**Kick-off: wet diamond core drill rig on a stand**

Plumbing, heating and anchor contractors need a rig that cores concrete floors, upright or at an angle, with one operator on site. We plan 1,200 a year.

**What it must do**
- Drive standard wet core bits with a 1 1/4-7 UNC thread, from 62 to 300 mm in diameter and with 450 mm working length. The largest must clear the stand.
- Give a rim speed of 2.5 to 5 m/s under load for every bit in that range.
- Core 400 mm deep upright, and 200 mm along the hole at 40 degrees. It must lock at any angle between.
- Put 2 kN on the bit from 150 N of hand force.
- If a bit jams, pass no more than 200 N m to the stand.
- Bring flushing water at up to 3 bar to the cut.

**Where it works**
- Wet floors, abrasive slurry and rough handling. Floors may be out by 5 mm under the rig.
- Power comes from an earthed 230 V, 16 A socket (CEE 7/7), with residual-current protection.
- Our customers already set M12 floor anchors, and the rig may use one.
- Plant rooms are low: no more than 1.4 m tall when upright, at any point of its travel.

**Moving it**
- One person rolls it across a site.
- Two people lift it into a van: 50 kg at most, complete with a 150 mm bit.
- The drilling head comes off with one spanner, so that the rig can go upstairs in two loads.

**Who makes it**
We are a specialist maker of drilling equipment. Tooling has to suit short batches, and fitters assemble at benches by hand, with no automated line.

The designer's answer:

**What the bit asks of the rig**

The socket allows 16 A. A 3,420 W motor draws at least 3,420 / 230 = 14.9 A. If 68 % of that reaches the bit, 2.3 kW at 260 rpm is 85 N m, which is my rated torque.

A 300 mm bit needs the spindle axis well ahead of the stand, so I put it 208 mm in front of the column's axis. The 2 kN of feed then bends the column with 2 kN × 208 mm = 416 N m. That moment sizes most of the stand.

**Staying on the floor**

The bit's thrust tries to lift the front of the base about its rear levelling screws, 498 mm behind the spindle: about 1,000 N m. Ballast centred on the base, 140 mm ahead of those screws, would have to weigh about 700 kg. The M12 anchor does it with 4.4 to 9.9 kN, depending on where it stands in a slot about 18 mm wide and 135 mm long. The slot forgives a badly placed anchor.

Four M12 levelling screws take up the floor. The base is a ribbed A356 casting with a thick yoke under the deck, which leads the anchor's pull round the column's pocket to the front screws. Two 125 mm wheels hang 2.5 mm clear of the floor until the rig is tipped back.

**A column that leans and locks**

A toothed quadrant at the foot would fix only steps of angle. At a radius of 150 mm it would also carry 416 / 0.15 = 2.8 kN. Instead the column hinges on an M12 bolt, and a clamp near its top slides along two braces. At 40 degrees the line from the braces' foot to the clamp passes 256 mm from the pivot, so the feed puts 1.6 kN into the braces. With friction of 0.1 on both sides of each tube, the M10 clamp bolt must pull at least 1.6 / 0.2 = 8 kN, which is an ordinary tightening.

The clamp's pin stands 29 mm off the middle of the braces. At a friction of 0.6, a clamp shorter than 2 × 0.6 × 29 = 35 mm would bind and have to be led by hand. Mine is 60 mm long, so it follows the column by itself and leaves both hands for the column and head; this is to be tried with slurry on the braces. They are 978 mm long, so that the clamp still sits fully on them when the column is upright.

The column is 50 mm square steel tube with a 4 mm wall. Even at the 12 mm hole for the feed stop, 416 N m gives about 50 MPa. A 40 mm tube with the same wall would have half the stiffness.

**Feeding by hand**

A screw of 5 mm pitch would need 130 turns for the 651 mm stroke and would hide the feel of the cut. A rack and pinion needs fewer than 13.

The pinion has 11 teeth of module 1.5, so its radius is 8.25 mm. A hand in the middle of the grip works at 208 mm: 150 × 208 / 8.25 = 3.8 kN before friction. A 13-tooth pinion would give 3.2 kN, of which dry guides leave 1.9 kN, and miss the target. The 11 teeth carry a profile shift of 0.36 against undercutting. Their roots allow a 13 mm shaft with 10 mm square ends, where the hand's 31 N m makes about 150 MPa.

The carriage slides on four acetal angle strips, 140 mm long, round the column's edges. Rollers would press slurry into the tube along narrow lines. Steel gibs and locked screws take up wear. The lever plugs on to either end of the pinion.

**Three speeds**

One speed keeps the rim within 2.5 to 5 m/s over a 2:1 range of bits. Two cover 4:1, and 62 to 300 mm is 4.8:1, so I need three. Slowing the motor electronically fails on torque: geared for 870 rpm, it gives only 25 N m at the bit.

At 15,000 rpm of the armature, the gears give 260, 494 and 870 rpm. A sliding gear on the countershaft picks second by its teeth, and first and third by dogs. Gears are case-hardened 16MnCr5, and the box is packed with semi-fluid grease, because the rig works tilted.

**When the bit jams**

A shear pin would stop work at every jam. I pinch the spindle's gear between two bronze rings with disc springs: 0.1 × 23 kN × 2 faces × 30.8 mm = 142 N m. One setting caps the bit's torque in every speed.

**Water beside a motor**

Water enters the case's nose between two lip seals and passes a cross hole into the hollow stainless spindle. A third seal guards the gears, and a weep hole between shows a leak. The switch and soft-start unit sit under a gasketed cap at the top, away from the slurry.

**Taking the head off**

Four screws into the carriage would mean four loose screws on a wet floor. Instead, a plate on the gearbox has a tongue that enters the carriage. One cross bolt with a 17 mm hexagon has a cone that meets its seat off centre and draws the plate home.

**Making 1,200 a year**

Base, carriage, gearbox halves, motor housing and handle are gravity die castings in A356. Simple steel dies suit short batches; they ask for draft, round creases and stock on machined faces. In each gearbox half, the bearing seats that open to the joint are cut in one holding with the dowel holes. Column and braces are sawn stock tube, and straps and gibs are cut from plate. Gears are hobbed and hardened, then ground only where they fit shafts and bearings. The cap, vent covers, baffle and wear strips are moulded.

I buy the motor set, bearings, seals, wheels, electrics, tap, hose and the bit's quick-release ring.

**Order of assembly**

Seals, bearings, spindle and clutch go into the gear case, then the selector, then both gear shafts in mesh. The motor is built into its housing and screwed to the gear cover, and the cover closes the box. On the stand, the base gets its axle, screws and steady; the column, with its rack and clamp block, is hinged in; braces, clamp jaw and wheels follow. The carriage closes round the column, then come the lever, the head, the hose and the bit. If the column is upright, the base must be anchored before the head goes on, because the head overhangs it. It could also tip once the anchor nut is off, so the base needs two fixed front feet, one each side of a 300 mm bit and just clear of an uneven floor, so that the levelling screws still carry the rig. Their reach has to be worked out, and they add mass.

**Check against the brief**

- Bits: met. The nose is 1 1/4-7 UNC, and a 300 mm bit clears the drawn-in steady by more than 10 mm.
- Rim speed: shown only at 15,000 rpm. If load slows the motor by 12 %, a 62 mm bit falls below 2.5 m/s, so its speed curve must be checked and, if need be, regulated. The margin is thinnest near 190 mm, where second gives 4.9 m/s.
- Depth: met, 461 mm upright and 257 mm at 40 degrees.
- Angle: met, 0 to 45 degrees with no steps.
- Feed: too close to call by calculation. Leaving out the bushes' friction and the head's weight, force is 3.8 kN / (1 + 2.46 × friction): 2.2 kN at 0.28. Greased bushes with a friction of 0.1 take 0.1 × 6.5 / 8.25 = 8 %, which leaves 2.1 kN before the head's weight helps. The margin is thin, so it is to be measured with the bushes in place; longer wear strips must make up any shortfall. The stroke takes 12.6 turns. A longer lever would bring the hand down on a turning 300 mm bit.
- Jam: 142 N m by calculation; to be tested, since it follows the bronze's friction. Above 0.14 it would pass 200 N m, and the disc springs must be eased.
- Water: the seals are rated at 10 bar; to be leak-tested.
- Supply: the breaker is in the plug, but 14.9 A takes a power factor of 1. Below 0.93 the motor passes 16 A, so its maker must confirm the current, or I need a smaller one.
- Anchor and floor: the floor is met, as the levelling screws reach 7 mm below the base. The anchor waits for the thicker ribs, and must be rated for 9.9 kN in the customer's concrete.
- Slurry and knocks: open. The motor breathes through vents, so spray tests must show whether these need hoods, and drop tests whether any part must be stronger.
- Height: met, 1.22 m with the levelling screws fully down, the carriage at the top and the lever pointing up.
- Mass: about 42 kg, an estimate without the front feet and thicker ribs; to be weighed with them.
- Rolling and taking apart: the head comes off with one 17 mm spanner, as asked. For rolling, the column leans back over the wheels, but a high carriage puts the head behind them, so its place for balance has to be worked out.

**What I accept**

- The clutch slips at 1.7 times rated torque in first speed, but at 5.6 times in third, so there it protects the stand more than the gears, whose teeth must still be worked out at that torque.
- The anchor nut must stay under 50 N m, about 21 kN. There I estimate the base close to its yield, so this needs a test. A spanner easily goes past that, so the ribs beside the slot must first be thickened, at some cost in mass, and sized for a margin on yield at the hardest pull on a spanner.
- At steep tilt the long arm of the lever meets a wheel near the bottom. The user plugs it on a quarter turn back.
- The steady reaches a 150 mm bit only up to about 30 degrees.
- Speeds are changed at standstill, turning the spindle by hand.
- Changing the water seals means taking out the spindle, which is a workshop job.

**Not yet in the model that follows**

- Front feet, thicker ribs: no release without them, as people could be hurt.

design.py (build123d, millimetres) builds the pieces and their assembly, and ends with product, the parts list, where each made piece names the folder of its shop programs. Its other words: bodies: what moves as one, the first standing still; joins: how the copies of a body hold; joints: a tree, each at 0 in the pose drawn; stops: copies that meet at the end of a range; loops: pins that close a linkage; couples: gears, screws, belts and cables; followers: pushed along until they touch; springs: their two ends; cables: drawn only; order: each copy with the way it comes from, and how far; show: about six seconds of the product at work; stands: false if it is held, hung or bolted down; mounted: what a wall, door or bench holds; pushed: stays until it is moved on; digs: goes into the ground; yearly: how many are made in a year; spec: the ratings, loads, sizes and flows of such a product; tolerances: datums, sizes and fits that matter, by piece. Part 1 of 4:

FILE: design.py
"""Wet diamond core drill, three speeds, on a tilting rack stand with wheels."""

from collections import namedtuple
from functools import cache
from math import acos, asin, atan2, cos, degrees, hypot, pi, radians, sin, sqrt, tan

from build123d import *


X, Y, Z = Vector(1, 0, 0), Vector(0, 1, 0), Vector(0, 0, 1)
SIDES = (-1, 1)
UP = (Align.CENTER, Align.CENTER, Align.MIN)
PITCH = {3: 0.5, 4: 0.7, 5: 0.8, 6: 1, 8: 1.25, 10: 1.5, 12: 1.75, 20: 2.5}
STOCK, DRAFT, CREASE = 1.5, 1.5, 3  # castings: on machined faces; degrees; radius
Bore = namedtuple("Bore", "kind d depth at way through pitch")
Gear = namedtuple("Gear", "module teeth shift")
BACKLASH, TIGHT = 0.1, 0.03  # of gears; of holes and seats for pressed pins and keys


def bores(kind, d, depth, way, points, through=False, pitch=None):
    """Holes of one size. kind: drill, ream, tap, flat (a milled counterbore) or seat (bored)."""
    return [Bore(kind, d, depth, Vector(p), way, through, pitch or PITCH.get(d)) for p in points]


def steps(z, *rows, ends=(0, 0)):
    """Corners (diameter, z) of a stepped round from z upward; rows are (diameter, up to z); ends are chamfers."""
    starts = [z, *(to for _, to in rows)]
    corners = [p for (d, to), start in zip(rows, starts) for p in ((d, start), (d, to))]
    (d0, z0), (d1, z1), (a, b) = corners[0], corners[-1], ends
    return [(d0 - 2 * a, z0), (d0, z0 + a)][not a:] + corners[1:-1] + [(d1, z1 - b), (d1 - 2 * b, z1)][: 1 + bool(b)]


def polar(r, angle, about=(0, 0)):
    return about[0] + r * cos(radians(angle)), about[1] + r * sin(radians(angle))


def heading(a, b):
    return degrees(atan2(b[1] - a[1], b[0] - a[0]))


def centres(a, b):
    return a.module * (a.teeth + b.teeth) / 2


def tip_d(gear):
    return gear.module * (gear.teeth + 2 + 2 * gear.shift)


def meshed(angle, driver, at, follower, to):
    """The follower's angle that puts its gap on the driver's tooth."""
    line = heading(at, to)
    return line + 180 + (180 + (line - angle) * driver.teeth) / follower.teeth


# ---- Base: x forward from the column's pivot, z from the floor
TILT, TILT_MOST = 24, 45
PIVOT_Z, BASE_REAR, BASE_FRONT, BASE_HALF, DECK, CROWN, BASE_WALL = 97, -346, 33, 89, 42, 60, 6
SKIRT, SLOT_WALL = 9, 13  # with the middle rib they carry the anchor's pull to the levelling screws
YOKE_BACK, YOKE_HALF, YOKE_R = -54, 48, 26  # under the deck, it leads that pull round the column's pocket to the front cross bar
HEEL, HEEL_RISE = -302, 25  # the sole rises from here, so the wheels take the rig once it is tipped back 9 degrees
LUG_TOP, LUG_INNER, LUG_OUTER, LUG_CLEARED, LUG_FACED, LUG_PAD = 115, 25.3, 43.5, 65, 82, (-14, 16)
PIVOT_D, PIVOT_L, PIVOT_THREAD = 12, 120, 30  # the bolt's plain shank reaches through both lugs
BRACE_AT, BRACE_LUG, BRACE_FACED = (-291, 105), 12, 84
AXLE_AT, AXLE_D, WHEEL_Y, WHEEL_HUB = (-314, 65), 15, 120, (-32, 20)
SLOT, SLOT_W = (-195, -60), 18  # passes an M12 anchor stud
LEVELLERS = [(x, s * y) for x, y in ((30, 100), (-290, 59)) for s in SIDES]  # the rear pair has 20 of room for a spanner
ROD_D, ROD_Y, ROD_Z, GUIDE_X, THUMB_X = 10, 60, 27, 12, 22
BASE_HOLES = [
    *bores("tap", 12, DECK + 1, -Z, [(*p, DECK + 1) for p in LEVELLERS], True),
    *bores("ream", PIVOT_D, 2 * LUG_OUTER, Y, [(0, -LUG_OUTER, PIVOT_Z)], True),
    *bores("drill", 10.2, 2 * BRACE_LUG, Y, [(BRACE_AT[0], -BRACE_LUG, BRACE_AT[1])], True),
    *bores("drill", AXLE_D + 0.2, 2 * BASE_HALF, Y, [(AXLE_AT[0], -BASE_HALF, AXLE_AT[1])], True),
    *bores("drill", ROD_D + 0.2, 24, -X, [(BASE_FRONT, s * ROD_Y, ROD_Z) for s in SIDES], True),
    *bores("tap", 6, DECK + 1 - ROD_Z - 4, -Z, [(THUMB_X, -ROD_Y, DECK + 1)], True)]
AXLE_CLIP = WHEEL_Y + WHEEL_HUB[1] + 2.7
AXLE = steps(-148, (AXLE_D, -AXLE_CLIP - 1.35), (12, -AXLE_CLIP), (AXLE_D, AXLE_CLIP), (12, AXLE_CLIP + 1.35), (AXLE_D, 148), ends=(1, 1))
STEADY_X, STEADY_T, STEADY_H, STEADY_HALF, STEADY_VEE, STEADY_IN, STEADY_OUT = 73, 15, 18, 70, 7, -38, 110
STEADY_OUTLINE = [(0, -STEADY_HALF), (STEADY_T, -STEADY_HALF), (STEADY_T, -48), (STEADY_T - STEADY_VEE - 3, 0), (STEADY_T, 48), (STEADY_T, STEADY_HALF),
                  (0, STEADY_HALF), (0, 42), (-STEADY_VEE, 10), (-STEADY_VEE, -10), (0, -42)]
STEADY_R = 5
STEADY_HOLES = bores("tap", 8, STEADY_T, X, [(0, s * ROD_Y, 0) for s in SIDES], True)
ROD_CLIP = GUIDE_X - STEADY_OUT - STEADY_X
ROD = steps(ROD_CLIP - 4, (ROD_D, ROD_CLIP - 1.05), (8, ROD_CLIP), (ROD_D, 0), (6.2, 2.5), (8, 13), ends=(0.5, 1))

# ---- Column: z along it from its pivot
COLUMN, COLUMN_WALL, COLUMN_R, COLUMN_FOOT, COLUMN_TOP = 50, 4, 6, -82, 924
FACE = COLUMN / 2
RACK_W, RACK_H, RACK_FOOT = 20, 12, 132.5
FEED = Gear(1.5, 11, 0.36)
RACK_L, RACK_PITCH, RACK_LINE, FEED_R = COLUMN_TOP - RACK_FOOT, pi * FEED.module, RACK_H - FEED.module, FEED.module * FEED.teeth / 2
RACK_GAPS = int(RACK_L / RACK_PITCH)
RACK_SCREWS = [(11 + 24 * k) * RACK_PITCH for k in range(7)]  # each ends blind under a tooth; put in through the column's back wall
RACK_HOLES = bores("tap", 5, 5.3, X, [(0, 0, z) for z in RACK_SCREWS])
STRAP_Z, STRAP_W, STRAP_T, STRAP_SCREWS, CLAMP_X, STRAP_NOSE, STRAP_HOLE = 908, 30, 5, (-14, 14), -48, 11, 8.5
CARRIAGE_Z, CARRIAGE_HALF, FEED_DOWN = 620, 72, 450
FEED_UP = STRAP_Z - STRAP_W / 2 - CARRIAGE_Z - CARRIAGE_HALF
FEED_STOP = 12, CARRIAGE_Z - CARRIAGE_HALF - FEED_DOWN - 6  # a pin through both walls
PIVOT_SLEEVE_D = 24  # pressed through both walls; the pivot nut draws the lugs on to its ends
PIVOT_SLEEVE = steps(0.05 - LUG_INNER, (PIVOT_SLEEVE_D + 0.05, LUG_INNER - 0.05), ends=(0.3, 0.3))
COLUMN_HOLES = [
    *bores("ream", PIVOT_SLEEVE_D, COLUMN, Y, [(0, -FACE, 0)], True),
    *bores("drill", STRAP_HOLE, COLUMN, Y, [(x, -FACE, STRAP_Z) for x in STRAP_SCREWS], True),
    *bores("drill", 8, COLUMN_WALL, -X, [(FACE, 0, -23), (FACE, 0, -68)], True),
    *bores("drill", 5.5, COLUMN_WALL, -X, [(FACE, 0, RACK_FOOT + z) for z in RACK_SCREWS], True),
    *bores("drill", 10, COLUMN_WALL, X, [(-FACE, 0, RACK_FOOT + z) for z in RACK_SCREWS], True),
    *bores("ream", 12 - TIGHT, COLUMN, X, [(-FACE, *FEED_STOP)], True)]
PLUG, PLUG_L, PLUG_R = COLUMN - 2 * COLUMN_WALL - 0.2, 36, 3
PLUG_HOLES = [*bores("tap", 20, PLUG_L, -Z, [(0, 0, 0)], True),
              *[h for s in SIDES for h in bores("tap", 8, 13, -s * Y, [(x, s * PLUG / 2, STRAP_Z - COLUMN_TOP) for x in STRAP_SCREWS])]]
JACK_THREAD, JACK_DOME = (-110, 36), 16
JACK = [*steps(JACK_THREAD[0], (20, JACK_THREAD[1] - 4), (16.4, JACK_THREAD[1]), (28, 70), ends=(2, 0)), *steps(70, (46, 113), ends=(1, 0))]
JACK_HOLES = bores("drill", 14, 46, -X, [(23, 0, 88)], True)

# ---- Braces and their clamp: z along the braces
BRACE, BRACE_WALL, BRACE_R, BRACE_FOOT, BRACE_TOP, CLAMP_OFFSET = 20, 2, 3, -15, 963, 29
BRACE_Y = BRACE_LUG + 0.1 + BRACE / 2
CLAMP_HALF, CLAMP_FRONT, CLAMP_BACK, CLAMP_GAP, TONGUE_HALF, TONGUE_NOSE = 42, -12, -51.5, 1, FACE - 0.2, 9.5
CLAMP_L = 60  # along the braces; long enough to follow the column without binding


def braced(tilt):
    """The braces' backward lean and the clamp's place on them, for a tilt of the column."""
    x, z = polar(hypot(CLAMP_X, STRAP_Z), heading((0, 0), (CLAMP_X, STRAP_Z)) + tilt, (0, PIVOT_Z))
    reach = hypot(x - BRACE_AT[0], z - BRACE_AT[1])
    off = asin(CLAMP_OFFSET / reach)
    return heading(BRACE_AT, (x, z)) - 90 + degrees(off), reach * cos(off)


BRACE_STOP = braced(TILT_MOST)[1] - CLAMP_L / 2 - 3  # a pin through both walls
BRACE_HOLES = [*bores("drill", 10.2, BRACE, Y, [(0, -BRACE / 2, 0)], True), *bores("ream", 6 - TIGHT, BRACE, X, [(-BRACE / 2, 0, BRACE_STOP)], True)]
CLAMP_HOLES = [*bores("tap", 10, 24, X, [(-CLAMP_OFFSET + CLAMP_GAP / 2, 0, 0)], True), *bores("ream", 12, 2 * TONGUE_HALF, Y, [(0, -TONGUE_HALF, 0)], True)]
JAW_HOLES = bores("drill", 11, -CLAMP_BACK - CLAMP_OFFSET, X, [(CLAMP_BACK, 0, 0)], True)
CLAMP_PIN, CLAMP_PIN_CORE, CLAMP_PIN_TAP = steps(-FACE, (11.95, FACE)), 6.75, 17

# ---- Carriage: x from the column's axis, z from its middle
STRIP_T, STRIP_W, STRIP_HALF, PEG_D, PEG_L, PEG_Y, PEG_Z = 3, 17, 70, 5, 4, 19, 25  # wear strips
GIB_T, GIB_W, DIMPLE = 4, 56, 1.5  # steel gibs back the rear and far strips; locked screws sit in their dimples and take up the play
CHANNEL, CARRIAGE_FRONT, CARRIAGE_W, CARRIAGE_SIDE, FLANGE_T = FACE + STRIP_T + 0.05, 65, 94, 41.5, 12
CARRIAGE_Y, SET_BACK, SIDE_SEAT = GIB_T / 2, CHANNEL + GIB_T + 0.7, 40  # its middle; its back and far wall; the far lock nuts' seat
FAR_SIDE, BACK_T, BACK_W = CARRIAGE_Y + CARRIAGE_W / 2 + 1, 8, 90
RACK_WAY, WINDOW_HALF, WINDOW, WINDOW_R = (39, 12), 15, (-57, 13), 6
PINION_AT, BUSH_D = (FACE + RACK_LINE + FEED_R + FEED.shift * FEED.module, 47), 22
BOLT_AT, BOSS_Y, LOCK_Z, LEVEL_D, EAR_TOP = (49, -38), 44, -17, 14, 83  # lock knob and spirit levels
# The plate bolt's 60 degree cone meets its seat off centre, and so draws the plate on to the carriage's face
CONE, CONE_D, CONE_OFF, CONE_SEAT, BOLT_AF = tan(radians(30)), 15.95, 0.5, 17, 17
CONE_Z, BOLT_THREAD, BOLT_HEAD = WINDOW_HALF - 0.1, (-40, -5), (54, 63)
PLATE_BOLT = [*steps(BOLT_THREAD[0], (10, CONE_Z - (CONE_D - 10) / 2 / CONE), ends=(1, 0)), *steps(CONE_Z, (CONE_D, BOLT_HEAD[0]), (20, BOLT_HEAD[1]), ends=(0, 1.5))]
BACK_SCREWS = [(CARRIAGE_Y + s * 36.5, z) for s in SIDES for z in (-59, 59)]
PEGS = [(s * PEG_Y, t * PEG_Z) for s in SIDES for t in SIDES]
LEVEL_AT = (53, 0, EAR_TOP)
BACK_SETTERS, SIDE_SETTERS = ([(s * 15, t * z) for s in SIDES for t in SIDES] for z in (58, 38))
CARRIAGE_HOLES = [
    *bores("tap", 6, 20, X, [(-SET_BACK, *p) for p in BACK_SCREWS]),
    *bores("drill", PEG_D + 1.2, PEG_L + 1, X, [(CHANNEL, *p) for p in PEGS]),
    *bores("ream", BUSH_D, BOSS_Y + 2 + FAR_SIDE, Y, [(PINION_AT[0], -BOSS_Y - 2, PINION_AT[1])], True),
    *bores("ream", 16, BOSS_Y + 2 - WINDOW_HALF, Y, [(BOLT_AT[0], -BOSS_Y - 2, BOLT_AT[1])], True),
    *bores("tap", 10, FAR_SIDE - WINDOW_HALF, -Y, [(BOLT_AT[0], FAR_SIDE, BOLT_AT[1])], True),
    *bores("tap", 8, FAR_SIDE - SET_BACK, -Y, [(0, FAR_SIDE, LOCK_Z)], True),
    *bores("flat", 21, 3, -Y, [(x, SIDE_SEAT + 3, z) for x, z in SIDE_SETTERS]),
    *bores("tap", 8, SIDE_SEAT - SET_BACK, -Y, [(x, SIDE_SEAT, z) for x, z in SIDE_SETTERS], True),
    *bores("flat", LEVEL_D, 6, -Z, [LEVEL_AT])]
HUB_ROOM = 33, BOSS_Y + 1  # on the far side: across, floor
BACK_HOLES = [*bores("drill", 6.6, BACK_T, X, [(-BACK_T, *p) for p in BACK_SCREWS], True), *bores("tap", 10, BACK_T, X, [(-BACK_T, *p) for p in BACK_SETTERS], True),
              *bores("flat", LEVEL_D, 6, X, [(-BACK_T, 0, 0)])]
BACK_GIB, SIDE_GIB = (PEG_D + 1.2, PEGS), (10, [(0, LOCK_Z)])  # their holes pass the pegs and the lock knob
BACK_DIMPLES, SIDE_DIMPLES = (bores("flat", d, DIMPLE, -Z, [(*p, GIB_T) for p in points]) for d, points in ((10.5, BACK_SETTERS), (8.5, SIDE_SETTERS)))
LABEL, LABEL_AT = (46, 40, 0.8), (-3, 20)
HUB_D, HUB_IN, HUB_END, BAR_Y, BAR_D, BAR_ENDS = 32, 47, 158, 140, 12, (-241, 87)
# The hub plugs on to a square at either end of the pinion, and a sprung ball drops into its groove
DRIVE, DRIVE_D, DRIVE_END, CATCH_Z, CATCH_GROOVE, CATCH_BALL = 10, 12.8, 74, 68, (8.4, 2.6), 3.5
CATCH_R, CATCH_NOSE = DRIVE / 2 + sqrt(CATCH_BALL ** 2 - CATCH_GROOVE[1] ** 2) / 2, DRIVE / 2 + 0.4
PINION_HALF = steps(0, (tip_d(FEED), RACK_W / 2), (12.96, HUB_IN), (DRIVE_D, CATCH_Z - CATCH_GROOVE[1] / 2), (CATCH_GROOVE[0], CATCH_Z + CATCH_GROOVE[1] / 2), (DRIVE_D, DRIVE_END), ends=(0, 3))[1:]
PINION = [(d, -z) for d, z in PINION_HALF[::-1]] + PINION_HALF
BUSH, BUSH_BORE = steps(RACK_W / 2 + 0.2, (BUSH_D + 0.04, BOSS_Y), ends=(0.5, 0.5)), 13
HUB, HUB_SOCKET, HUB_BORE = steps(HUB_IN, (HUB_D, HUB_END), ends=(1, 1.5)), DRIVE + 0.1, steps(HUB_IN, (DRIVE + 0.3, DRIVE_END + 2), (22, HUB_END))
HUB_HOLES = [*bores("tap", 6, (HUB_D - DRIVE) / 2, -Y, [(0, HUB_D / 2, CATCH_Z)], True), *bores("drill", BAR_D + 0.1, HUB_D, -X, [(HUB_D / 2, 0, BAR_Y)], True),
             *bores("tap", 5, (HUB_D - HUB_BORE[-1][0]) / 2, -Y, [(0, HUB_D / 2, BAR_Y)], True)]
GRIP_L, GRIP_END, GRIP_WIDEST, GRIP_D = 75, 5, 30, 24
PLATE_T, PLATE_HALF, PLATE, PLATE_TONGUE, TONGUE_PLAY, KEY = 27, 40, (-74, 33), 27, 0.1, (10, 8, 90)  # motor mount: 10 mm key, four M8
CHEEK_Y, CHEEK_TOP, CHEEK_H = PLATE_HALF + 0.2, -44, 4  # two cheeks on the carriage's face guide the plate's foot
SEAM_Z, SPINDLE_X = 600, 208
FOOT_SCREWS = [(s * 26, z) for s in SIDES for z in (-40, 35)]
KEY_Z, KEY_SLOT = -3, KEY[1] / 2 + 0.2
CONE_AT = (BOLT_AT[0] + CONE_OFF - CARRIAGE_FRONT, TONGUE_PLAY / 2 - WINDOW_HALF, BOLT_AT[1])
PLATE_HOLES = [*bores("drill", 9, PLATE_T, X, [(0, y, z + SEAM_Z - CARRIAGE_Z) for y, z in FOOT_SCREWS], True),
               *bores("flat", 14, PLATE_T - 16, X, [(0, y, z + SEAM_Z - CARRIAGE_Z) for y, z in FOOT_SCREWS]), *bores("drill", 12, 2 * WINDOW_HALF, Y, [CONE_AT], True)]

# ---- Gearbox: x from the spindle, z from the seam
# 15,000 rpm of the armature give 260, 494 and 870 rpm
MOTOR_PINION, INPUT = Gear(1, 10, 0.4), Gear(1, 56, -0.4)
FIRST, SECOND, THIRD = (Gear(1.5, 13, 0.3), Gear(1.5, 37, -0.3)), (Gear(1.5, 20, 0), Gear(1.5, 30, 0)), (Gear(1.5, 27, 0), Gear(1.5, 23, 0))
FINAL = Gear(2, 13, 0.3), Gear(2, 47, -0.3)
MOTOR_AT = (-30, 0)
LAY_AT = (MOTOR_AT[0] - centres(MOTOR_PINION, INPUT), 0)
COUNTER_AT = polar(centres(*FINAL), 180 + degrees(acos((LAY_AT[0] ** 2 + centres(*FINAL) ** 2 - centres(*FIRST) ** 2) / (-2 * LAY_AT[0] * centres(*FINAL)))))
LOBES = [COUNTER_AT, (COUNTER_AT[0], 28)]
BEARINGS = {6000: (10, 26, 8), 6002: (15, 32, 9), 6201: (12, 32, 10), 6204: (20, 47, 14), 6205: (25, 52, 15)}
PRESSED, SLIDING = -0.02, 0.01  # seats N7 and H6: each bearing is pressed by one ring, and its other ring slides in by hand
END_FLOAT, SHIM, END_PLAY, WAVE = 0.3, 0.5, 0.1, 1.2  # behind the upper bearings: of the gear shafts; the spindle's shim and what it leaves; the armature's spring washer
GASKET = 0.5  # between case and cover; the box is packed with semi-fluid gear grease, NLGI 00, which clings to the upper gears
NOSE, FLOOR, ROOF, COVER_TOP, SPIGOT, MAIN_Z, PORT_Z, PORT_Y = -138, -78, 43, 55, 2, -101, -124.5, 46  # water port
SEAL, NOSE_SEAL, SEALS_Z, LAND_D, LEAD_IN = (32, 42, 6), (32, 45, 6), (NOSE + 4, -121, -110), 36, 0.8  # each on a shoulder: two round the water port, one under the gears
SEAL_MOUTHS = (NOSE_SEAL[1], NOSE), (SEAL[1], SEALS_Z[0] + NOSE_SEAL[2])
CIRCLIP_GROOVE, ARMATURE_SEAL, FAN_SEAT = (47.5, 1.85), (13, 22, 5), COVER_TOP + SPIGOT - BEARINGS[6002][2]
FOOT_X, FOOT_HALF, FOOT = CARRIAGE_FRONT + PLATE_T - SPINDLE_X, 37, (-60, 50)
GEAR_W, DOG_H, DOG_RING, DOG_W, DOG_SLOT, SHIFT = 10, 4, (22, 30), 12, 14, 12
THIRD_Z, SECOND_Z, FIRST_Z, INPUT_FOOT, INPUT_Z, INPUT_W, INPUT_TOP, FINAL_Z, FINAL_W = -51, -15.4, 11, 22, 26, 12, 40, -72, 18
SECOND_W = SHIFT - DOG_H - 1  # second speed is out of mesh before the dogs enter
SLIDER_FOOT, SLIDER_TOP, GROOVE = THIRD_Z + GEAR_W + DOG_H + SHIFT, FIRST_Z - DOG_H - SHIFT, (SECOND_Z - 6.2, SECOND_Z)
SELECTOR_WAY, SELECTOR_Z, SELECTOR_OFF, SELECTOR_FACE, SELECTOR_ROOM, TOWER_FACED = -60, sum(GROOVE) / 2, 10.5, 50, 37, -39
SELECTOR_BORE = 10
BACK_LEAD = [(SELECTOR_BORE + 1.5, SELECTOR_ROOM - 1), (SELECTOR_BORE, SELECTOR_ROOM + 2)]  # a 14 degree cone leads the O-ring in from inside the case
FRONT_LEAD = [(SELECTOR_BORE, SELECTOR_FACE - LEAD_IN), (SELECTOR_BORE + 2 * LEAD_IN * CONE, SELECTOR_FACE)]  # and this one back in, once the gears are fitted
CRANK, CRANK_U, CRANK_T, CRANK_R, DETENT_R, KNOB_GAP = 14, 25.5, 4, (8, 5.5), 10.5, 0.3
SWING = degrees(asin(SHIFT / CRANK))
TOWER = Pos(*COUNTER_AT) * Rot(0, 0, SELECTOR_WAY) * Pos(0, SELECTOR_OFF)  # x outward along the selector's shaft
OUTWARD = Vector(*polar(1, SELECTOR_WAY))
REAR_SCREWS, FRONT_SCREWS, REAR_EAR, FRONT_EAR = [(-90, s * 47) for s in SIDES], [(35, s * 47) for s in SIDES], -19, 10
DOWELS, DOWEL_PLAY, DOWEL_POSITION = [(-104, 14), (26, -51)], 0.05, 0.03  # pressed into the case; the cover slides on to them
MOTOR_SCREWS = [(s * 38, t * 38) for s in SIDES for t in SIDES]
HANDLE_SCREW = (33, 0)


def on_tower(u, v, z):
    return (TOWER * Pos(u, v, z)).position


def seat(number, fit, behind=0):
    return BEARINGS[number][1] + fit, BEARINGS[number][2] + behind


PLUG_FACE, PLUG_FACED = 41, (-80, -42)
OIL_PLUGS = [on_tower(PLUG_FACE, 0, z) for z in (-50, -70)]
FILLER_WAY = -22
FILLER = Vector(*polar(56, FILLER_WAY), 8)

CASE_HOLES = [
    *bores("seat", *seat(6205, PRESSED), -Z, [(0, 0, MAIN_Z + BEARINGS[6205][2])]),
    *bores("seat", SEAL[1], MAIN_Z - SEALS_Z[2], -Z, [(0, 0, MAIN_Z)]),
    *bores("seat", *seat(6201, PRESSED), -Z, [(*COUNTER_AT, FLOOR)]),
    *bores("seat", *seat(6000, SLIDING), -Z, [(*LAY_AT, FLOOR)]),
    *bores("seat", NOSE_SEAL[1], SEAL_MOUTHS[1][1] - NOSE, Z, [(0, 0, NOSE)]),
    *bores("seat", SEAL[1], SEALS_Z[1] + SEAL[2] - NOSE, Z, [(0, 0, NOSE)]),
    *bores("ream", 4 - TIGHT, 7, -Z, [(*p, -GASKET) for p in DOWELS]),
    *bores("tap", 6, 18, -Z, [(*p, -GASKET) for p in FRONT_SCREWS]),
    *bores("drill", 6.6, -REAR_EAR, -Z, [(*p, -GASKET) for p in REAR_SCREWS], True),
    *bores("flat", 11, 3, Z, [(*p, REAR_EAR - 3) for p in REAR_SCREWS]),
    *bores("tap", 8, 16.5, X, [(FOOT_X, y, z) for y, z in FOOT_SCREWS if z < 0]),
    *bores("ream", SELECTOR_BORE, SELECTOR_FACE - SELECTOR_ROOM + 1, -OUTWARD, [on_tower(SELECTOR_FACE, 0, SELECTOR_Z)], True),
    *bores("drill", 3, 1.5, -OUTWARD, [on_tower(SELECTOR_FACE, *polar(DETENT_R, a, (0, SELECTOR_Z))) for a in (-SWING, 0, SWING)]),
    *bores("tap", 8, 14, -OUTWARD, OIL_PLUGS[:1], True, 1), *bores("tap", 8, 20, -OUTWARD, OIL_PLUGS[1:], True, 1),
    *bores("tap", 10, 11, -Y, [(0, PORT_Y, PORT_Z)], pitch=1), *bores("drill", 6, PORT_Y - 19, -Y, [(0, PORT_Y, PORT_Z)], True),
    *bores("drill", 3, 32, -Y, [(0, 48, SEALS_Z[2] - 2.5)], True)]  # weep hole
COVER_HOLES = [
    *bores("seat", *seat(6204, SLIDING, SHIM + END_PLAY), Z, [(0, 0, 0)]),
    *bores("seat", *seat(6000, SLIDING, END_FLOAT), Z, [(*COUNTER_AT, ROOF), (*LAY_AT, ROOF)]),
    *bores("seat", *seat(6002, SLIDING), -Z, [(*MOTOR_AT, COVER_TOP + SPIGOT)]),
    *bores("seat", ARMATURE_SEAL[1], ARMATURE_SEAL[2] + 0.4, -Z, [(*MOTOR_AT, FAN_SEAT)]),
    *bores("flat", 16, ROOF - 22, -Z, [(*MOTOR_AT, ROOF)]),
    *bores("ream", 4 + DOWEL_PLAY, 7, Z, [(*p, 0) for p in DOWELS]),
    *bores("tap", 6, 15, Z, [(*p, 0) for p in REAR_SCREWS], True),
    *bores("drill", 6.6, FRONT_EAR, Z, [(*p, 0) for p in FRONT_SCREWS], True),
    *bores("flat", 11, 14, -Z, [(*p, FRONT_EAR + 14) for p in FRONT_SCREWS]),
    *bores("drill", 6.6, COVER_TOP - ROOF, -Z, [(MOTOR_AT[0] + x, y, COVER_TOP) for x, y in MOTOR_SCREWS], True),
    *bores("flat", 11, 24, Z, [(MOTOR_AT[0] + x, y, ROOF + 1 - 24) for x, y in MOTOR_SCREWS]),
    *bores("tap", 6, 15, -Z, [(*HANDLE_SCREW, COVER_TOP)]),
    *bores("tap", 8, 16.5, X, [(FOOT_X, y, z) for y, z in FOOT_SCREWS if z > 0]),
    *bores("tap", 8, 11, -Vector(*polar(1, FILLER_WAY)), [FILLER], True, 1)]
GASKET_HOLES = [*bores("drill", 4.5, GASKET, Z, [(*p, 0) for p in DOWELS], True), *bores("drill", 6.6, GASKET, Z, [(*p, 0) for p in FRONT_SCREWS], True)]
LAY_GEARS = (THIRD[0], THIRD_Z, GEAR_W), (SECOND[0], SECOND_Z, SECOND_W), (FIRST[0], FIRST_Z, INPUT_FOOT - FIRST_Z)  # gear, foot, width: all three are cut on the shaft
LAY_D, LAY_NECK = 24, 16.5
LAY_TAPER = (LAY_D, SECOND_Z + SECOND_W), (LAY_NECK, SECOND_Z + SECOND_W + 6)  # down to the neck, where the first pinion's hob runs out
LAYSHAFT = [*steps(FLOOR - 8, (10.01, FLOOR), (13, FLOOR + 2), (LAY_D, THIRD_Z), (tip_d(THIRD[0]), THIRD_Z + GEAR_W), (LAY_D, SECOND_Z), (tip_d(SECOND[0]), SECOND_Z + SECOND_W), ends=(0.5, 0)),
            LAY_TAPER[0], *steps(LAY_TAPER[1][1], (LAY_NECK, FIRST_Z), (tip_d(FIRST[0]), INPUT_FOOT),
                                 (15.99, INPUT_TOP), (15.4, INPUT_TOP + 1.3), (15.99, ROOF - 0.5), (13, ROOF), (10.01, ROOF + 8), ends=(0, 0.5))]
INPUT_KEY = 5, 5, 16, (INPUT_FOOT + INPUT_TOP) / 2  # wide, high, long, middle; the input gear has two
INPUT_GEAR = steps(INPUT_FOOT, (28, INPUT_Z), (tip_d(INPUT), INPUT_Z + INPUT_W), (28, INPUT_TOP))
COUNTERSHAFT = steps(FLOOR - 10, (11.99, FLOOR), (17, FINAL_Z - 1), (tip_d(FINAL[0]), FINAL_Z + FINAL_W + 1), (20, THIRD_Z - 0.1), (15.96, THIRD_Z + GEAR_W + 0.1),
                     (15.4, THIRD_Z + GEAR_W + 1.4), (15.96, FIRST_Z - 0.1), (11.96, FIRST_Z + GEAR_W + 0.1), (11.4, FIRST_Z + GEAR_W + 1.2), (11.96, ROOF), (10.01, ROOF + 8), ends=(0.5, 0.5))
COUNTER_KEY = 5, 5, 40, -15
THIRD_GEAR = steps(0, (tip_d(THIRD[1]), GEAR_W), (DOG_RING[1], GEAR_W + DOG_H)), steps(0, (16, GEAR_W), (DOG_RING[0], GEAR_W + DOG_H))
FIRST_GEAR = steps(-DOG_H, (DOG_RING[1], 0), (tip_d(FIRST[1]), GEAR_W)), steps(-DOG_H, (DOG_RING[0], 0), (12, GEAR_W))
SLIDER = (steps(SLIDER_FOOT - DOG_H, (DOG_RING[1], SLIDER_FOOT), (38, GROOVE[0]), (26, GROOVE[1]), (tip_d(SECOND[1]), SECOND_Z + SECOND_W), (DOG_RING[1], SLIDER_TOP + DOG_H)),
          steps(SLIDER_FOOT - DOG_H, (DOG_RING[0], SLIDER_FOOT), (16, SLIDER_TOP), (DOG_RING[0], SLIDER_TOP + DOG_H)))
KEYWAYS = {16: (5.05, 10.3), 25: (8.08, 15.8)}  # DIN 6885 hubs: bore, (width, depth from the axis)
ORING_U, CLIP_U, TANG, TANG_W = 44, SELECTOR_ROOM - 1.4, SELECTOR_FACE + 1, 7
SELECTOR = steps(CRANK_U, (8.04, CRANK_U + CRANK_T), (9.95, CLIP_U), (8, CLIP_U + 1.05), (9.95, ORING_U - 1), (7.6, ORING_U + 1), (9.95, TANG + 5))  # knurled in the crank
SELECTOR_HOLES = bores("tap", 4, 8, -Z, [(0, 0, TANG + 5)])
CRANK_HOLES = [*bores("ream", 8, CRANK_T, -Z, [(0, 0, CRANK_T)], True), *bores("ream", 6 - TIGHT, CRANK_T, -Z, [(-CRANK, 0, CRANK_T)], True)]
KNOB_D, KNOB_SKIRT, KNOB_H, KNOB_SLOT, KNOB_SOCKET = 34, 5, 14, 16, TANG + 5 - SELECTOR_FACE - KNOB_GAP
KNOB_WING = [(-29, 0, 4), (0, -15, 30), (29, -11, 9), (29, 11, 9), (0, 15, 30)]
BALL_U, SPRING_SEAT = SELECTOR_FACE + 2, 11
KNOB_HOLES = [*bores("drill", 4.5, KNOB_H, Z, [(0, 0, 0)], True), *bores("flat", 5.2, SPRING_SEAT, Z, [(DETENT_R, 0, 0)]), *bores("flat", 8, 3, -Z, [(0, 0, KNOB_H)])]
SPRING_WIRE, SPRING_D, SPRING_L = 0.7, 4.8, SELECTOR_FACE + KNOB_GAP + SPRING_SEAT - BALL_U - 2.5

# ---- Spindle, slip clutch and bit
NOSE_THREAD = 31.75, 3.629  # 1 1/4-7 UNC
SPINDLE_END, COLLAR_Z, HEX_Z, HEX_AF = -222, -176, (-161, NOSE - 2), 41
PILOT_D, PILOT_L, SEAL_LEAD = 32, 6, (29.2, MAIN_Z - 3)  # a pilot centres the bit; a 25 degree cone opens the seals' lips
PLATE_H, RING_T, CLUTCH_D, SLEEVE_D, RELIEF = 10, 2, 72, 38, (50, 0.5)  # the gear slips between two bronze rings at about 145 Nm if the bit jams
DISC = 50, 25.4, 3, 0.3  # outside, inside, thickness, and what the nut leaves of the spring's cone of 1.1; two nested pairs face each other
DISC_Z, DISC_PAIR = FINAL_Z + FINAL_W + RING_T + PLATE_H, 2 * DISC[2] + DISC[3]
PRESSURE_Z = FINAL_Z - RING_T - PLATE_H, FINAL_Z + FINAL_W + RING_T
NUT_Z, NUT_THREAD = DISC_Z + 2 * DISC_PAIR, (25, 1.5, -33, -17)
NOSE_RUN_OUT = COLLAR_Z - PILOT_L - 8
SPINDLE = [*steps(SPINDLE_END, (NOSE_THREAD[0], NOSE_RUN_OUT), (27, COLLAR_Z - PILOT_L + 0.5), (PILOT_D - 0.05, HEX_Z[0]), (48, HEX_Z[1]), (SEAL[0], SEAL_LEAD[1]), ends=(2.5, 0)), (SEAL_LEAD[0], MAIN_Z),
           *steps(MAIN_Z, (25.01, PRESSURE_Z[0]), (NUT_THREAD[0], NUT_THREAD[3]), (23, -2), (20.01, 14), ends=(0, 0.5))]
WATER_BORE = 10, PORT_Z + 6
SPINDLE_HOLES = bores("drill", 6, SEAL[0], -Y, [(0, SEAL[0] / 2, PORT_Z)], True)
SPINDLE_KEY = 8, 7, 40, FINAL_Z + FINAL_W / 2
SPINDLE_GEAR = steps(0, (tip_d(FINAL[1]), FINAL_W)), steps(0, RELIEF, (SLEEVE_D, FINAL_W - RELIEF[1]), (RELIEF[0], FINAL_W))
FRICTION_RING, CLUTCH_BORE = steps(0, (CLUTCH_D, RING_T), (SLEEVE_D - 0.05, RING_T + FINAL_W / 2 - 0.5)), 25.1
PRESSURE_PLATE = steps(0, (CLUTCH_D, PLATE_H))
COLLAR_D, COLLAR_H, COLLAR_LUG, COLLAR_REACH, COLLAR_R = 47, HEX_Z[0] - COLLAR_Z, 16, 38, 3
RAMP_TURN, RAMP_LIFT = 30, 1  # knocked round by its lugs, the collar climbs the ramps of its seat and frees the bit's thread
BIT_D, BIT_WALL, BIT_L, LID_T, LID_RIM, BIT_HUB_L, BIT_HUB_D, BIT_HUB_AF, LID_HOLE = 150, 2, 465, 8, 3, 57, 45, 41, 40
LID = steps(0, (BIT_D - 2 * BIT_WALL - 0.2, LID_T - LID_RIM), (BIT_D, LID_T), ends=(0.5, 0))  # its spigot and shoulder square the barrel
SEGMENTS, SEGMENT = 12, (152, 145, 10, 19)  # outside, inside, height, degrees
BIT_THREAD = -48, -PILOT_L
BIT_HUB = (steps(-BIT_HUB_L - LID_T, (LID_HOLE - 0.05, -BIT_HUB_L), (BIT_HUB_D, 0), ends=(0, 1)),
           steps(-BIT_HUB_L - LID_T, (20, BIT_THREAD[0] - 7), (33, BIT_THREAD[0]), (NOSE_THREAD[0], BIT_THREAD[1]), (PILOT_D, 0)))
BIT_FLATS = (-44, -14)

# ---- Motor: z from the housing's foot
SQUARE, BULGE, CORNER = 45, 56, 8
HOUSING_H, BARREL_D, FLANGE_H, HEAD_Z, FIELD_D, FIELD, TOP_BEARING = 162, 106, 26, 108, 94, (37, 107), 145
BAFFLE_D, BAFFLE_TOP, EYE, BARS = 96, 13, (60, 16), 52  # the baffle leads the air into the fan's eye, and its bars guard the slots
SPIGOT_D, FAN_D = BAFFLE_D - 0.05, 84
AIR_SLOT, VENT_Y, VENT_Z, VENT, VENT_WINDOW, VENT_SCREW, VENT_R = (27, 10), 46.5, 133, (82, 42), (58, 32), 35.5, 4.5
HANDLE_PAD, HANDLE_Z, HANDLE_W, HANDLE_FOOT = 54.5, 131, 26, 12
CAP_SCREWS, CAP_H, CAP_WALL, CAP_FRONT, SWITCH_Z, GLAND_AT = [(s * 34, t * 34) for s in SIDES for t in SIDES], 40, 2.5, 53, 16, (-3, 20)
CAP_GASKET, CAP_GAP = 1, 0.8  # rubber, and what the screws squeeze it to
MODULE_AT, MODULE_SCREWS, EARTH_AT, WIRE_WAY = (-7, 4), 27, (14, -30), (-18, -30)
FIELD_SCREWS = [(s * 33.5, s * 20) for s in SIDES]  # they draw the field up to the end of its bore
FIELD_HOLES = [*bores("tap", 5, 14, -Z, [(*p, FIELD[1]) for p in FIELD_SCREWS]), *bores("flat", 7, 10, -Z, [(*p, FIELD[1] + 10) for p in FIELD_SCREWS])]
HOUSING_HOLES = [
    *bores("seat", BAFFLE_D, BAFFLE_TOP, Z, [(0, 0, 0)]), *bores("seat", FIELD_D, FIELD[1], Z, [(0, 0, 0)]), *bores("seat", *seat(6201, SLIDING, WAVE), Z, [(0, 0, TOP_BEARING)]),
    *bores("drill", 4, 18, -X, [(HANDLE_PAD, s * 22, 113 + 8 * k) for s in SIDES for k in range(4)], True),  # air inlets
    *bores("tap", 6, 16, Z, [(*p, 0) for p in MOTOR_SCREWS]),
    *bores("tap", 4, 11, -Z, [(*p, HOUSING_H) for p in CAP_SCREWS]),
    *bores("tap", 4, 8, -Z, [(*EARTH_AT, HOUSING_H), *[(MODULE_AT[0] + s * MODULE_SCREWS, MODULE_AT[1] + 8, HOUSING_H) for s in SIDES]], True),
    *bores("drill", 12, 8, -Z, [(*WIRE_WAY, HOUSING_H)], True), *bores("drill", 5.5, 8, -Z, [(*p, HOUSING_H) for p in FIELD_SCREWS], True),
    *[h for s in SIDES for h in bores("tap", 3, 8, -s * Y, [(t * VENT_SCREW, s * VENT_Y, VENT_Z) for t in SIDES])],
    *bores("tap", 6, 12.5, -X, [(HANDLE_PAD, 0, HANDLE_Z)], True)]
HANDLE_OUTLINE = [(57, -STOCK, 4), (88, -STOCK, 4), (91, 124, 14), (61, 149, 4), (HANDLE_PAD - STOCK, 149, 4), (HANDLE_PAD - STOCK, 115, 4), (78, 115, 5), (78, HANDLE_FOOT + STOCK, 4), (57, HANDLE_FOOT + STOCK, 4)]
HANDLE_LAND = 70  # where the foot's milled land ends
HANDLE_HOLES = [*bores("drill", 6.6, HANDLE_FOOT, Z, [(HANDLE_SCREW[0] - MOTOR_AT[0], 0, 0)], True),
                *bores("drill", 6.6, 13, X, [(HANDLE_PAD, 0, HANDLE_Z)], True), *bores("flat", 11, 24, -X, [(HANDLE_PAD + 37, 0, HANDLE_Z)])]
PANEL = Pos(CAP_FRONT, 0, 0) * Rot(0, -DRAFT, 0) * Pos(0, 0, SWITCH_Z) * Rot(0, 90, 0)  # z out of the switch's wall
ENTRY = Pos(GLAND_AT[0], -CAP_FRONT, 0) * Rot(-DRAFT, 0, 0) * Pos(0, 0, GLAND_AT[1])  # y in through the gland's wall
CAP_HOLES = [*bores("drill", 12.5, CAP_WALL, -Plane(PANEL).z_dir, [PANEL.position], True), *bores("drill", 16.5, CAP_WALL, Plane(ENTRY).y_dir, [ENTRY.position], True)]
HOOD = (-13.5, 20, -15, 15, 0), (-14.5, 23, -16, 16, 40)  # the recess round the toggle, open below
SLATS, SLAT_PITCH, VENT_SEAT, VENT_FLOOR = 15, 4, 1.8, 28


# ---- Shapes that many pieces share
def turned(outside, bore=None, at=(0, 0)):
    """A round body from corners (diameter, z): up the outside, and up the bore (or its one diameter)."""
    inside = bore if isinstance(bore, list) else [(bore or 0, outside[0][1]), (bore or 0, outside[-1][1])]
    with BuildPart() as part:
        with BuildSketch(Plane.XZ):
            Polygon(*[(d / 2, z) for d, z in outside + inside[::-1]], align=None)
        revolve(axis=Axis.Z)
    return Pos(*at) * part.part


def rounded(corners):
    """A face from corners (x, y, radius)."""
    with BuildSketch() as sketch:
        Polygon(*[c[:2] for c in corners], align=None)
        for x, y, r in corners:
            if r:
                fillet(sketch.vertices().sort_by_distance((x, y, 0))[0], r)
    face = sketch.face()
    return face if face.normal_at().Z > 0 else -face


def domed(outside, r, at=(0, 0)):
    """A round cast body from corners (diameter, z), with its shoulders rounded."""
    (_, foot), *shoulders, (_, top) = outside
    with BuildPart() as part:
        revolve(Plane.XZ * rounded([(0, foot, 0), *[(d / 2, z, r * ((d, z) in shoulders)) for d, z in outside], (0, top, 0)]), Axis.Z)
    return Pos(*at) * part.part


def tapered(foot, top, r, edge=0, plane=Plane.XY):
    """A cast block between two rectangles (u0, u1, v0, v1, w), with round corners and a round top edge."""
    low, high = ([Vector(u, v, w) for u, v in ((u0, v0), (u1, v0), (u1, v1), (u0, v1))] for u0, u1, v0, v1, w in (foot, top))
    sides = [low, high, *[[low[k - 1], low[k], high[k], high[k - 1]] for k in range(4)]]
    block = Solid(Shell([Face(Wire.make_polygon(corners)) for corners in sides]))
    level = lambda e, w: abs(e.center().Z - w) < 0.01
    block = block.fillet(r, [e for e in block.edges() if level(e, (foot[4] + top[4]) / 2)])
    return plane * (block.fillet(edge, [e for e in block.edges() if level(e, top[4])]) if edge else block)


def drafted(u0, u1, v0, v1, w0, w1, r, edge=0, plane=Plane.XY):
    lean = abs(w1 - w0) * tan(radians(DRAFT))
    return tapered((u0, u1, v0, v1, w0), (u0 + lean, u1 - lean, v0 + lean, v1 - lean, w1), r, edge, plane)


def box(x0, x1, y0, y1, z0, z1, mode=Mode.ADD):
    with Locations(((x0 + x1) / 2, (y0 + y1) / 2, (z0 + z1) / 2)):
        Box(abs(x1 - x0), abs(y1 - y0), abs(z1 - z0), mode=mode)


def cut(*shapes):
    add(shapes, mode=Mode.SUBTRACT)


def blend(part, shapes):
    """Adds shapes to a casting and rounds the creases that they make."""
    add(shapes)
    new = part.edges(Select.NEW)
    fillet([e for e in part.edges() if e in new and e.length > 0.3 and e.is_interior], CREASE)


def drill(holes):
    """Cuts holes in the part being built. A blind thread has three pitches of core hole under it."""
    cutter = lambda h, d, depth: Solid.make_cylinder(d / 2, depth + 0.5, Plane(h.at - h.way * 0.5, z_dir=h.way))
    cut(*[cutter(h, h.d, h.depth + 1.5 * h.through) for h in holes])
    if blind := [h for h in holes if h.kind == "tap" and not h.through]:
        cut(*[cutter(h, h.d - h.pitch, h.depth + 3 * h.pitch) for h in blind])


def drilled(shape, holes):
    with BuildPart() as part:
        add(shape)
        drill(holes)
    return part.part


def toothed(gear):
    """The outline of involute teeth; one lies on +x."""
    m, n, shift = gear
    involute = lambda r: tan(acos(base / r)) - acos(base / r)
    base, root, tip = m * n / 2 * cos(radians(20)), m * (n / 2 - 1.25 + shift), tip_d(gear) / 2
    half = lambda r: degrees((pi / 2 + 2 * shift * tan(radians(20)) - BACKLASH / m) / n + involute(m * n / 2) - involute(r))
    low, edges = max(base, root), []
    for a in [360 * k / n for k in range(n)]:
        for s in SIDES:
            edges.append(Edge.make_three_point_arc(*[polar(r, a + s * half(r)) for r in (low, (low + tip) / 2, tip)]))
            if root < base:
                edges.append(Edge.make_line(polar(root, a + s * half(low)), polar(low, a + s * half(low))))
        edges.append(Edge.make_three_point_arc(*[polar(tip, a + s * half(tip)) for s in (-1, 0, 1)]))
        edges.append(Edge.make_three_point_arc(*[polar(root, a + t) for t in (half(low), 180 / n, 360 / n - half(low))]))
    return Wire(edges)


def hob(gear, z, width):
    """Cuts teeth in the blank being built."""
    cut(Pos(0, 0, z) * Solid.extrude(Face(Wire.make_circle(tip_d(gear) / 2 + 1), [toothed(gear)]), Z * width))


def keyway(bore, both=False):
    w, to = KEYWAYS[bore]
    box(-to * both, to, -w / 2, w / 2, -100, 100, Mode.SUBTRACT)


def key_floor(d, key):
    """From the shaft's axis to the floor of a DIN 6885 key seat."""
    return d / 2 - {5: 3, 8: 4}[key[0]]


def make_key(w, h, length, middle=0):
    """Round-ended parallel key, along z, on x = 0."""
    with BuildPart() as part:
        with BuildSketch(Plane.YZ), Locations((0, middle)):
            SlotOverall(length, w, rotation=90)
        extrude(amount=h)
    return part.part


def key_seat(d, key, turns=(0,)):
    cut(*[Rot(0, 0, a) * Pos(key_floor(d, key)) * make_key(key[0] - TIGHT, *key[1:]) for a in turns])


def cushion(z, less=0):
    """The motor's section at height z: a square with bulging sides and round corners."""
    with BuildSketch() as sketch:
        with BuildLine():
            for a in (0, 90, 180, 270):
                ThreePointArc(polar(hypot(SQUARE, SQUARE) - 1.2 * less, a - 45), polar(BULGE - less, a), polar(hypot(SQUARE, SQUARE) - 1.2 * less, a + 45))
        make_face()
        fillet(sketch.vertices(), CORNER)
    return Pos(0, 0, z) * sketch.face()


def cushioned(z0, z1, less=0, edge=0):
    """That section from z0 to z1, with draft."""
    with BuildPart() as part:
        extrude(cushion(z0, less), z1 - z0, dir=Z, taper=DRAFT)
        if edge:
            fillet(part.edges().group_by(Axis.Z)[-1], edge)
    return part.part


# ---- Base
def base_plan(less):
    half = [(BASE_REAR + less, BASE_HALF - less, 10 - 0.7 * less), (-110, BASE_HALF - less, 150), (46 - less, 118 - 1.2 * less, 15 - less)]
    half += [(46, 84, 6), (BASE_FRONT, 74, 8)] if not less else []
    return rounded([(x, -y, r) for x, y, r in half] + half[::-1])

@cache
def base_casting():
    """The raw casting as its outside and the room that the lower die forms."""
    with BuildPart() as outside:
        extrude(base_plan(0), DECK, taper=DRAFT)
        fillet(outside.edges().group_by(Axis.Z)[-1], 3)
        blend(outside, tapered((-270, -2, -84, 84, DECK - 1), (-256, -26, -45, 45, CROWN), 6, 5))
        blend(outside, tapered((-24, 24, -47.5, 47.5, DECK - 1), (-21.5, 21.5, -45, 45, LUG_TOP), 10, 8))
        blend(outside, tapered((-305, -238, -16, 16, DECK - 1), (-303, -280, -13.5, 13.5, LUG_TOP + 3), 4, 3))
        for s in SIDES:
            add(Pos(0, s * 83.5) * tapered((-334, -266, -4.4, 4.4, DECK - 4), (-327, -300, -3.4, 3.4, 86), 3, 2))
            add(Pos(-12, s * 35) * Rot(0, 0, 180 - s * 27) * tapered((0, 104, -5.5, 5.5, DECK - 2), (2, 11, -4, 4, 100), 3))
    with BuildPart() as yoke:
        add(drafted(GUIDE_X - 0.8, 70, -130, 130, CROWN, -1, 3))
        blend(yoke, drafted(YOKE_BACK, 60, -YOKE_HALF, YOKE_HALF, CROWN, -1, YOKE_R))
    with BuildPart() as room:
        extrude(base_plan(SKIRT), DECK - BASE_WALL, taper=DRAFT)
        add(tapered((-263, -8, -78, 78, DECK - BASE_WALL - 1), (-252, -30, -44, 44, CROWN - BASE_WALL), 6))
        cut(yoke.part)
        cut(*[drafted(x - 12, x + 12, y - 12, y + 12, DECK, 7, 9) for x, y in LEVELLERS[2:]], drafted(SLOT[0] - SLOT_WALL, SLOT[1] + SLOT_WALL, -SLOT_W / 2 - SLOT_WALL, SLOT_W / 2 + SLOT_WALL, CROWN, 2, 18))
        cut(*[drafted(x - 3.8, x + 3.8, -100, 100, CROWN, 8, 1) for x in (LEVELLERS[2][0], -200, -148)], drafted(-274, -30, -6, 6, CROWN, 2, 1))
        add(tapered((-298, -281, -9, 9, 0), (-295, -284, -6, 6, BRACE_FACED - 4), 4))
        add(drafted(SLOT[0] - 1.5, SLOT[1] + 1.5, -SLOT_W / 2 - 1.5, SLOT_W / 2 + 1.5, 0, CROWN + 1, 8.5))
        add(tapered((-27, 60, -27.9, 27.9, 0), (-23.1, 60, -23.9, 23.9, LUG_TOP + 1), 3))  # the column's foot stops upright on its back wall
        with BuildSketch(Plane.XZ):
            Polygon((HEEL, 0), polar(60, 180 - HEEL_RISE, (HEEL, 0)), (HEEL - 60, 0), align=None)
        extrude(amount=100, both=True)
    return outside.part, room.part


def make_base():
    outside, room = base_casting()
    with BuildPart() as part:
        add(outside)
        cut(room)
        box(-30, 30, -LUG_INNER, LUG_INNER, LUG_CLEARED, LUG_TOP + 1, Mode.SUBTRACT)
        for s in SIDES:
            with BuildSketch(Plane.XY.offset(LUG_FACED)), Locations((LUG_PAD[0] + 30, s * (LUG_OUTER + LUG_PAD[1] / 2))):
                SlotCenterToCenter(60, LUG_PAD[1])
            extrude(amount=LUG_TOP, mode=Mode.SUBTRACT)
            box(-310, -250, s * BRACE_LUG, s * 20, BRACE_FACED, LUG_TOP + 5, Mode.SUBTRACT)
        drill(BASE_HOLES)
    return part.part


def make_axle():
    return turned(AXLE)


def make_steady():
    with BuildPart() as part:
        extrude(rounded([(*p, STEADY_R) for p in STEADY_OUTLINE]), STEADY_H / 2, both=True)
        drill(STEADY_HOLES)
    return part.part


def make_steady_rod():
    return turned(ROD)


# ---- Column, braces and clamp
def tube(side, wall, r, z0, z1):
    with BuildPart() as part:
        with BuildSketch(Plane.XY.offset(z0)):
            RectangleRounded(side, side, r)
            RectangleRounded(side - 2 * wall, side - 2 * wall, r - wall, mode=Mode.SUBTRACT)
        extrude(amount=z1 - z0)
    return part.part


def make_column():
    return drilled(tube(COLUMN, COLUMN_WALL, COLUMN_R, COLUMN_FOOT, COLUMN_TOP), COLUMN_HOLES)


def make_pivot_sleeve():
    return turned(PIVOT_SLEEVE, PIVOT_D)


def make_rack():
    root, slope = RACK_LINE - 1.25 * FEED.module, tan(radians(20))
    half = lambda x: RACK_PITCH / 4 + BACKLASH / 2 + (x - RACK_LINE) * slope
    gaps = [(x, (k + 0.5) * RACK_PITCH + s * half(x)) for k in range(RACK_GAPS) for x, s in ((RACK_H, -1), (root, -1), (root, 1), (RACK_H, 1))]
    with BuildPart() as part:
        with BuildSketch(Plane.XZ.offset(-RACK_W / 2)):
            Polygon((0, 0), (RACK_H, 0), *gaps, (RACK_H, RACK_L), (0, RACK_L), align=None)
        extrude(amount=RACK_W)
        drill(RACK_HOLES)
    return part.part


def make_column_plug():
    with BuildPart() as part:
        with BuildSketch():
            RectangleRounded(PLUG, PLUG, PLUG_R)
        extrude(amount=-PLUG_L)
        drill(PLUG_HOLES)
    return part.part


def make_jack_screw():
    with BuildPart() as part:
        add(turned(JACK))
        fillet(part.edges().filter_by(GeomType.CIRCLE).group_by(Axis.Z)[-1], JACK_DOME)
        drill(JACK_HOLES)
    return part.part


def make_strap():
    with BuildPart() as part:
        with BuildSketch():
            add(rounded([(x, y, r) for x, r, s in ((FACE, 4, 1), (CLAMP_X - STRAP_NOSE, 12, -1)) for y in (-s * STRAP_W / 2, s * STRAP_W / 2)]))
            with Locations([(x, 0) for x in (CLAMP_X, *STRAP_SCREWS)]):
                Circle(STRAP_HOLE / 2, mode=Mode.SUBTRACT)
        extrude(amount=STRAP_T)
    return part.part


def make_brace():
    return drilled(tube(BRACE, BRACE_WALL, BRACE_R, BRACE_FOOT, BRACE_TOP), BRACE_HOLES)


def brace_grooves():
    with Locations([(-CLAMP_OFFSET, s * BRACE_Y) for s in SIDES]):
        Box(BRACE, BRACE + 0.4, CLAMP_L, mode=Mode.SUBTRACT)


def make_clamp_block():
    with BuildPart() as part:
        box(-CLAMP_OFFSET + CLAMP_GAP / 2, CLAMP_FRONT, -CLAMP_HALF, CLAMP_HALF, -CLAMP_L / 2, CLAMP_L / 2)
        box(CLAMP_FRONT, TONGUE_NOSE, -TONGUE_HALF, TONGUE_HALF, -STRAP_W / 2, STRAP_W / 2)
        brace_grooves()
        drill(CLAMP_HOLES)
    return part.part


def make_clamp_jaw():
    with BuildPart() as part:
        box(CLAMP_BACK, -CLAMP_OFFSET - CLAMP_GAP / 2, -CLAMP_HALF, CLAMP_HALF, -CLAMP_L / 2, CLAMP_L / 2)
        brace_grooves()
        drill(JAW_HOLES)
    return part.part


def make_clamp_pin():
    return turned(CLAMP_PIN, steps(-FACE, (8, CLAMP_PIN_TAP - FACE), (CLAMP_PIN_CORE, FACE - CLAMP_PIN_TAP), (8, FACE)))
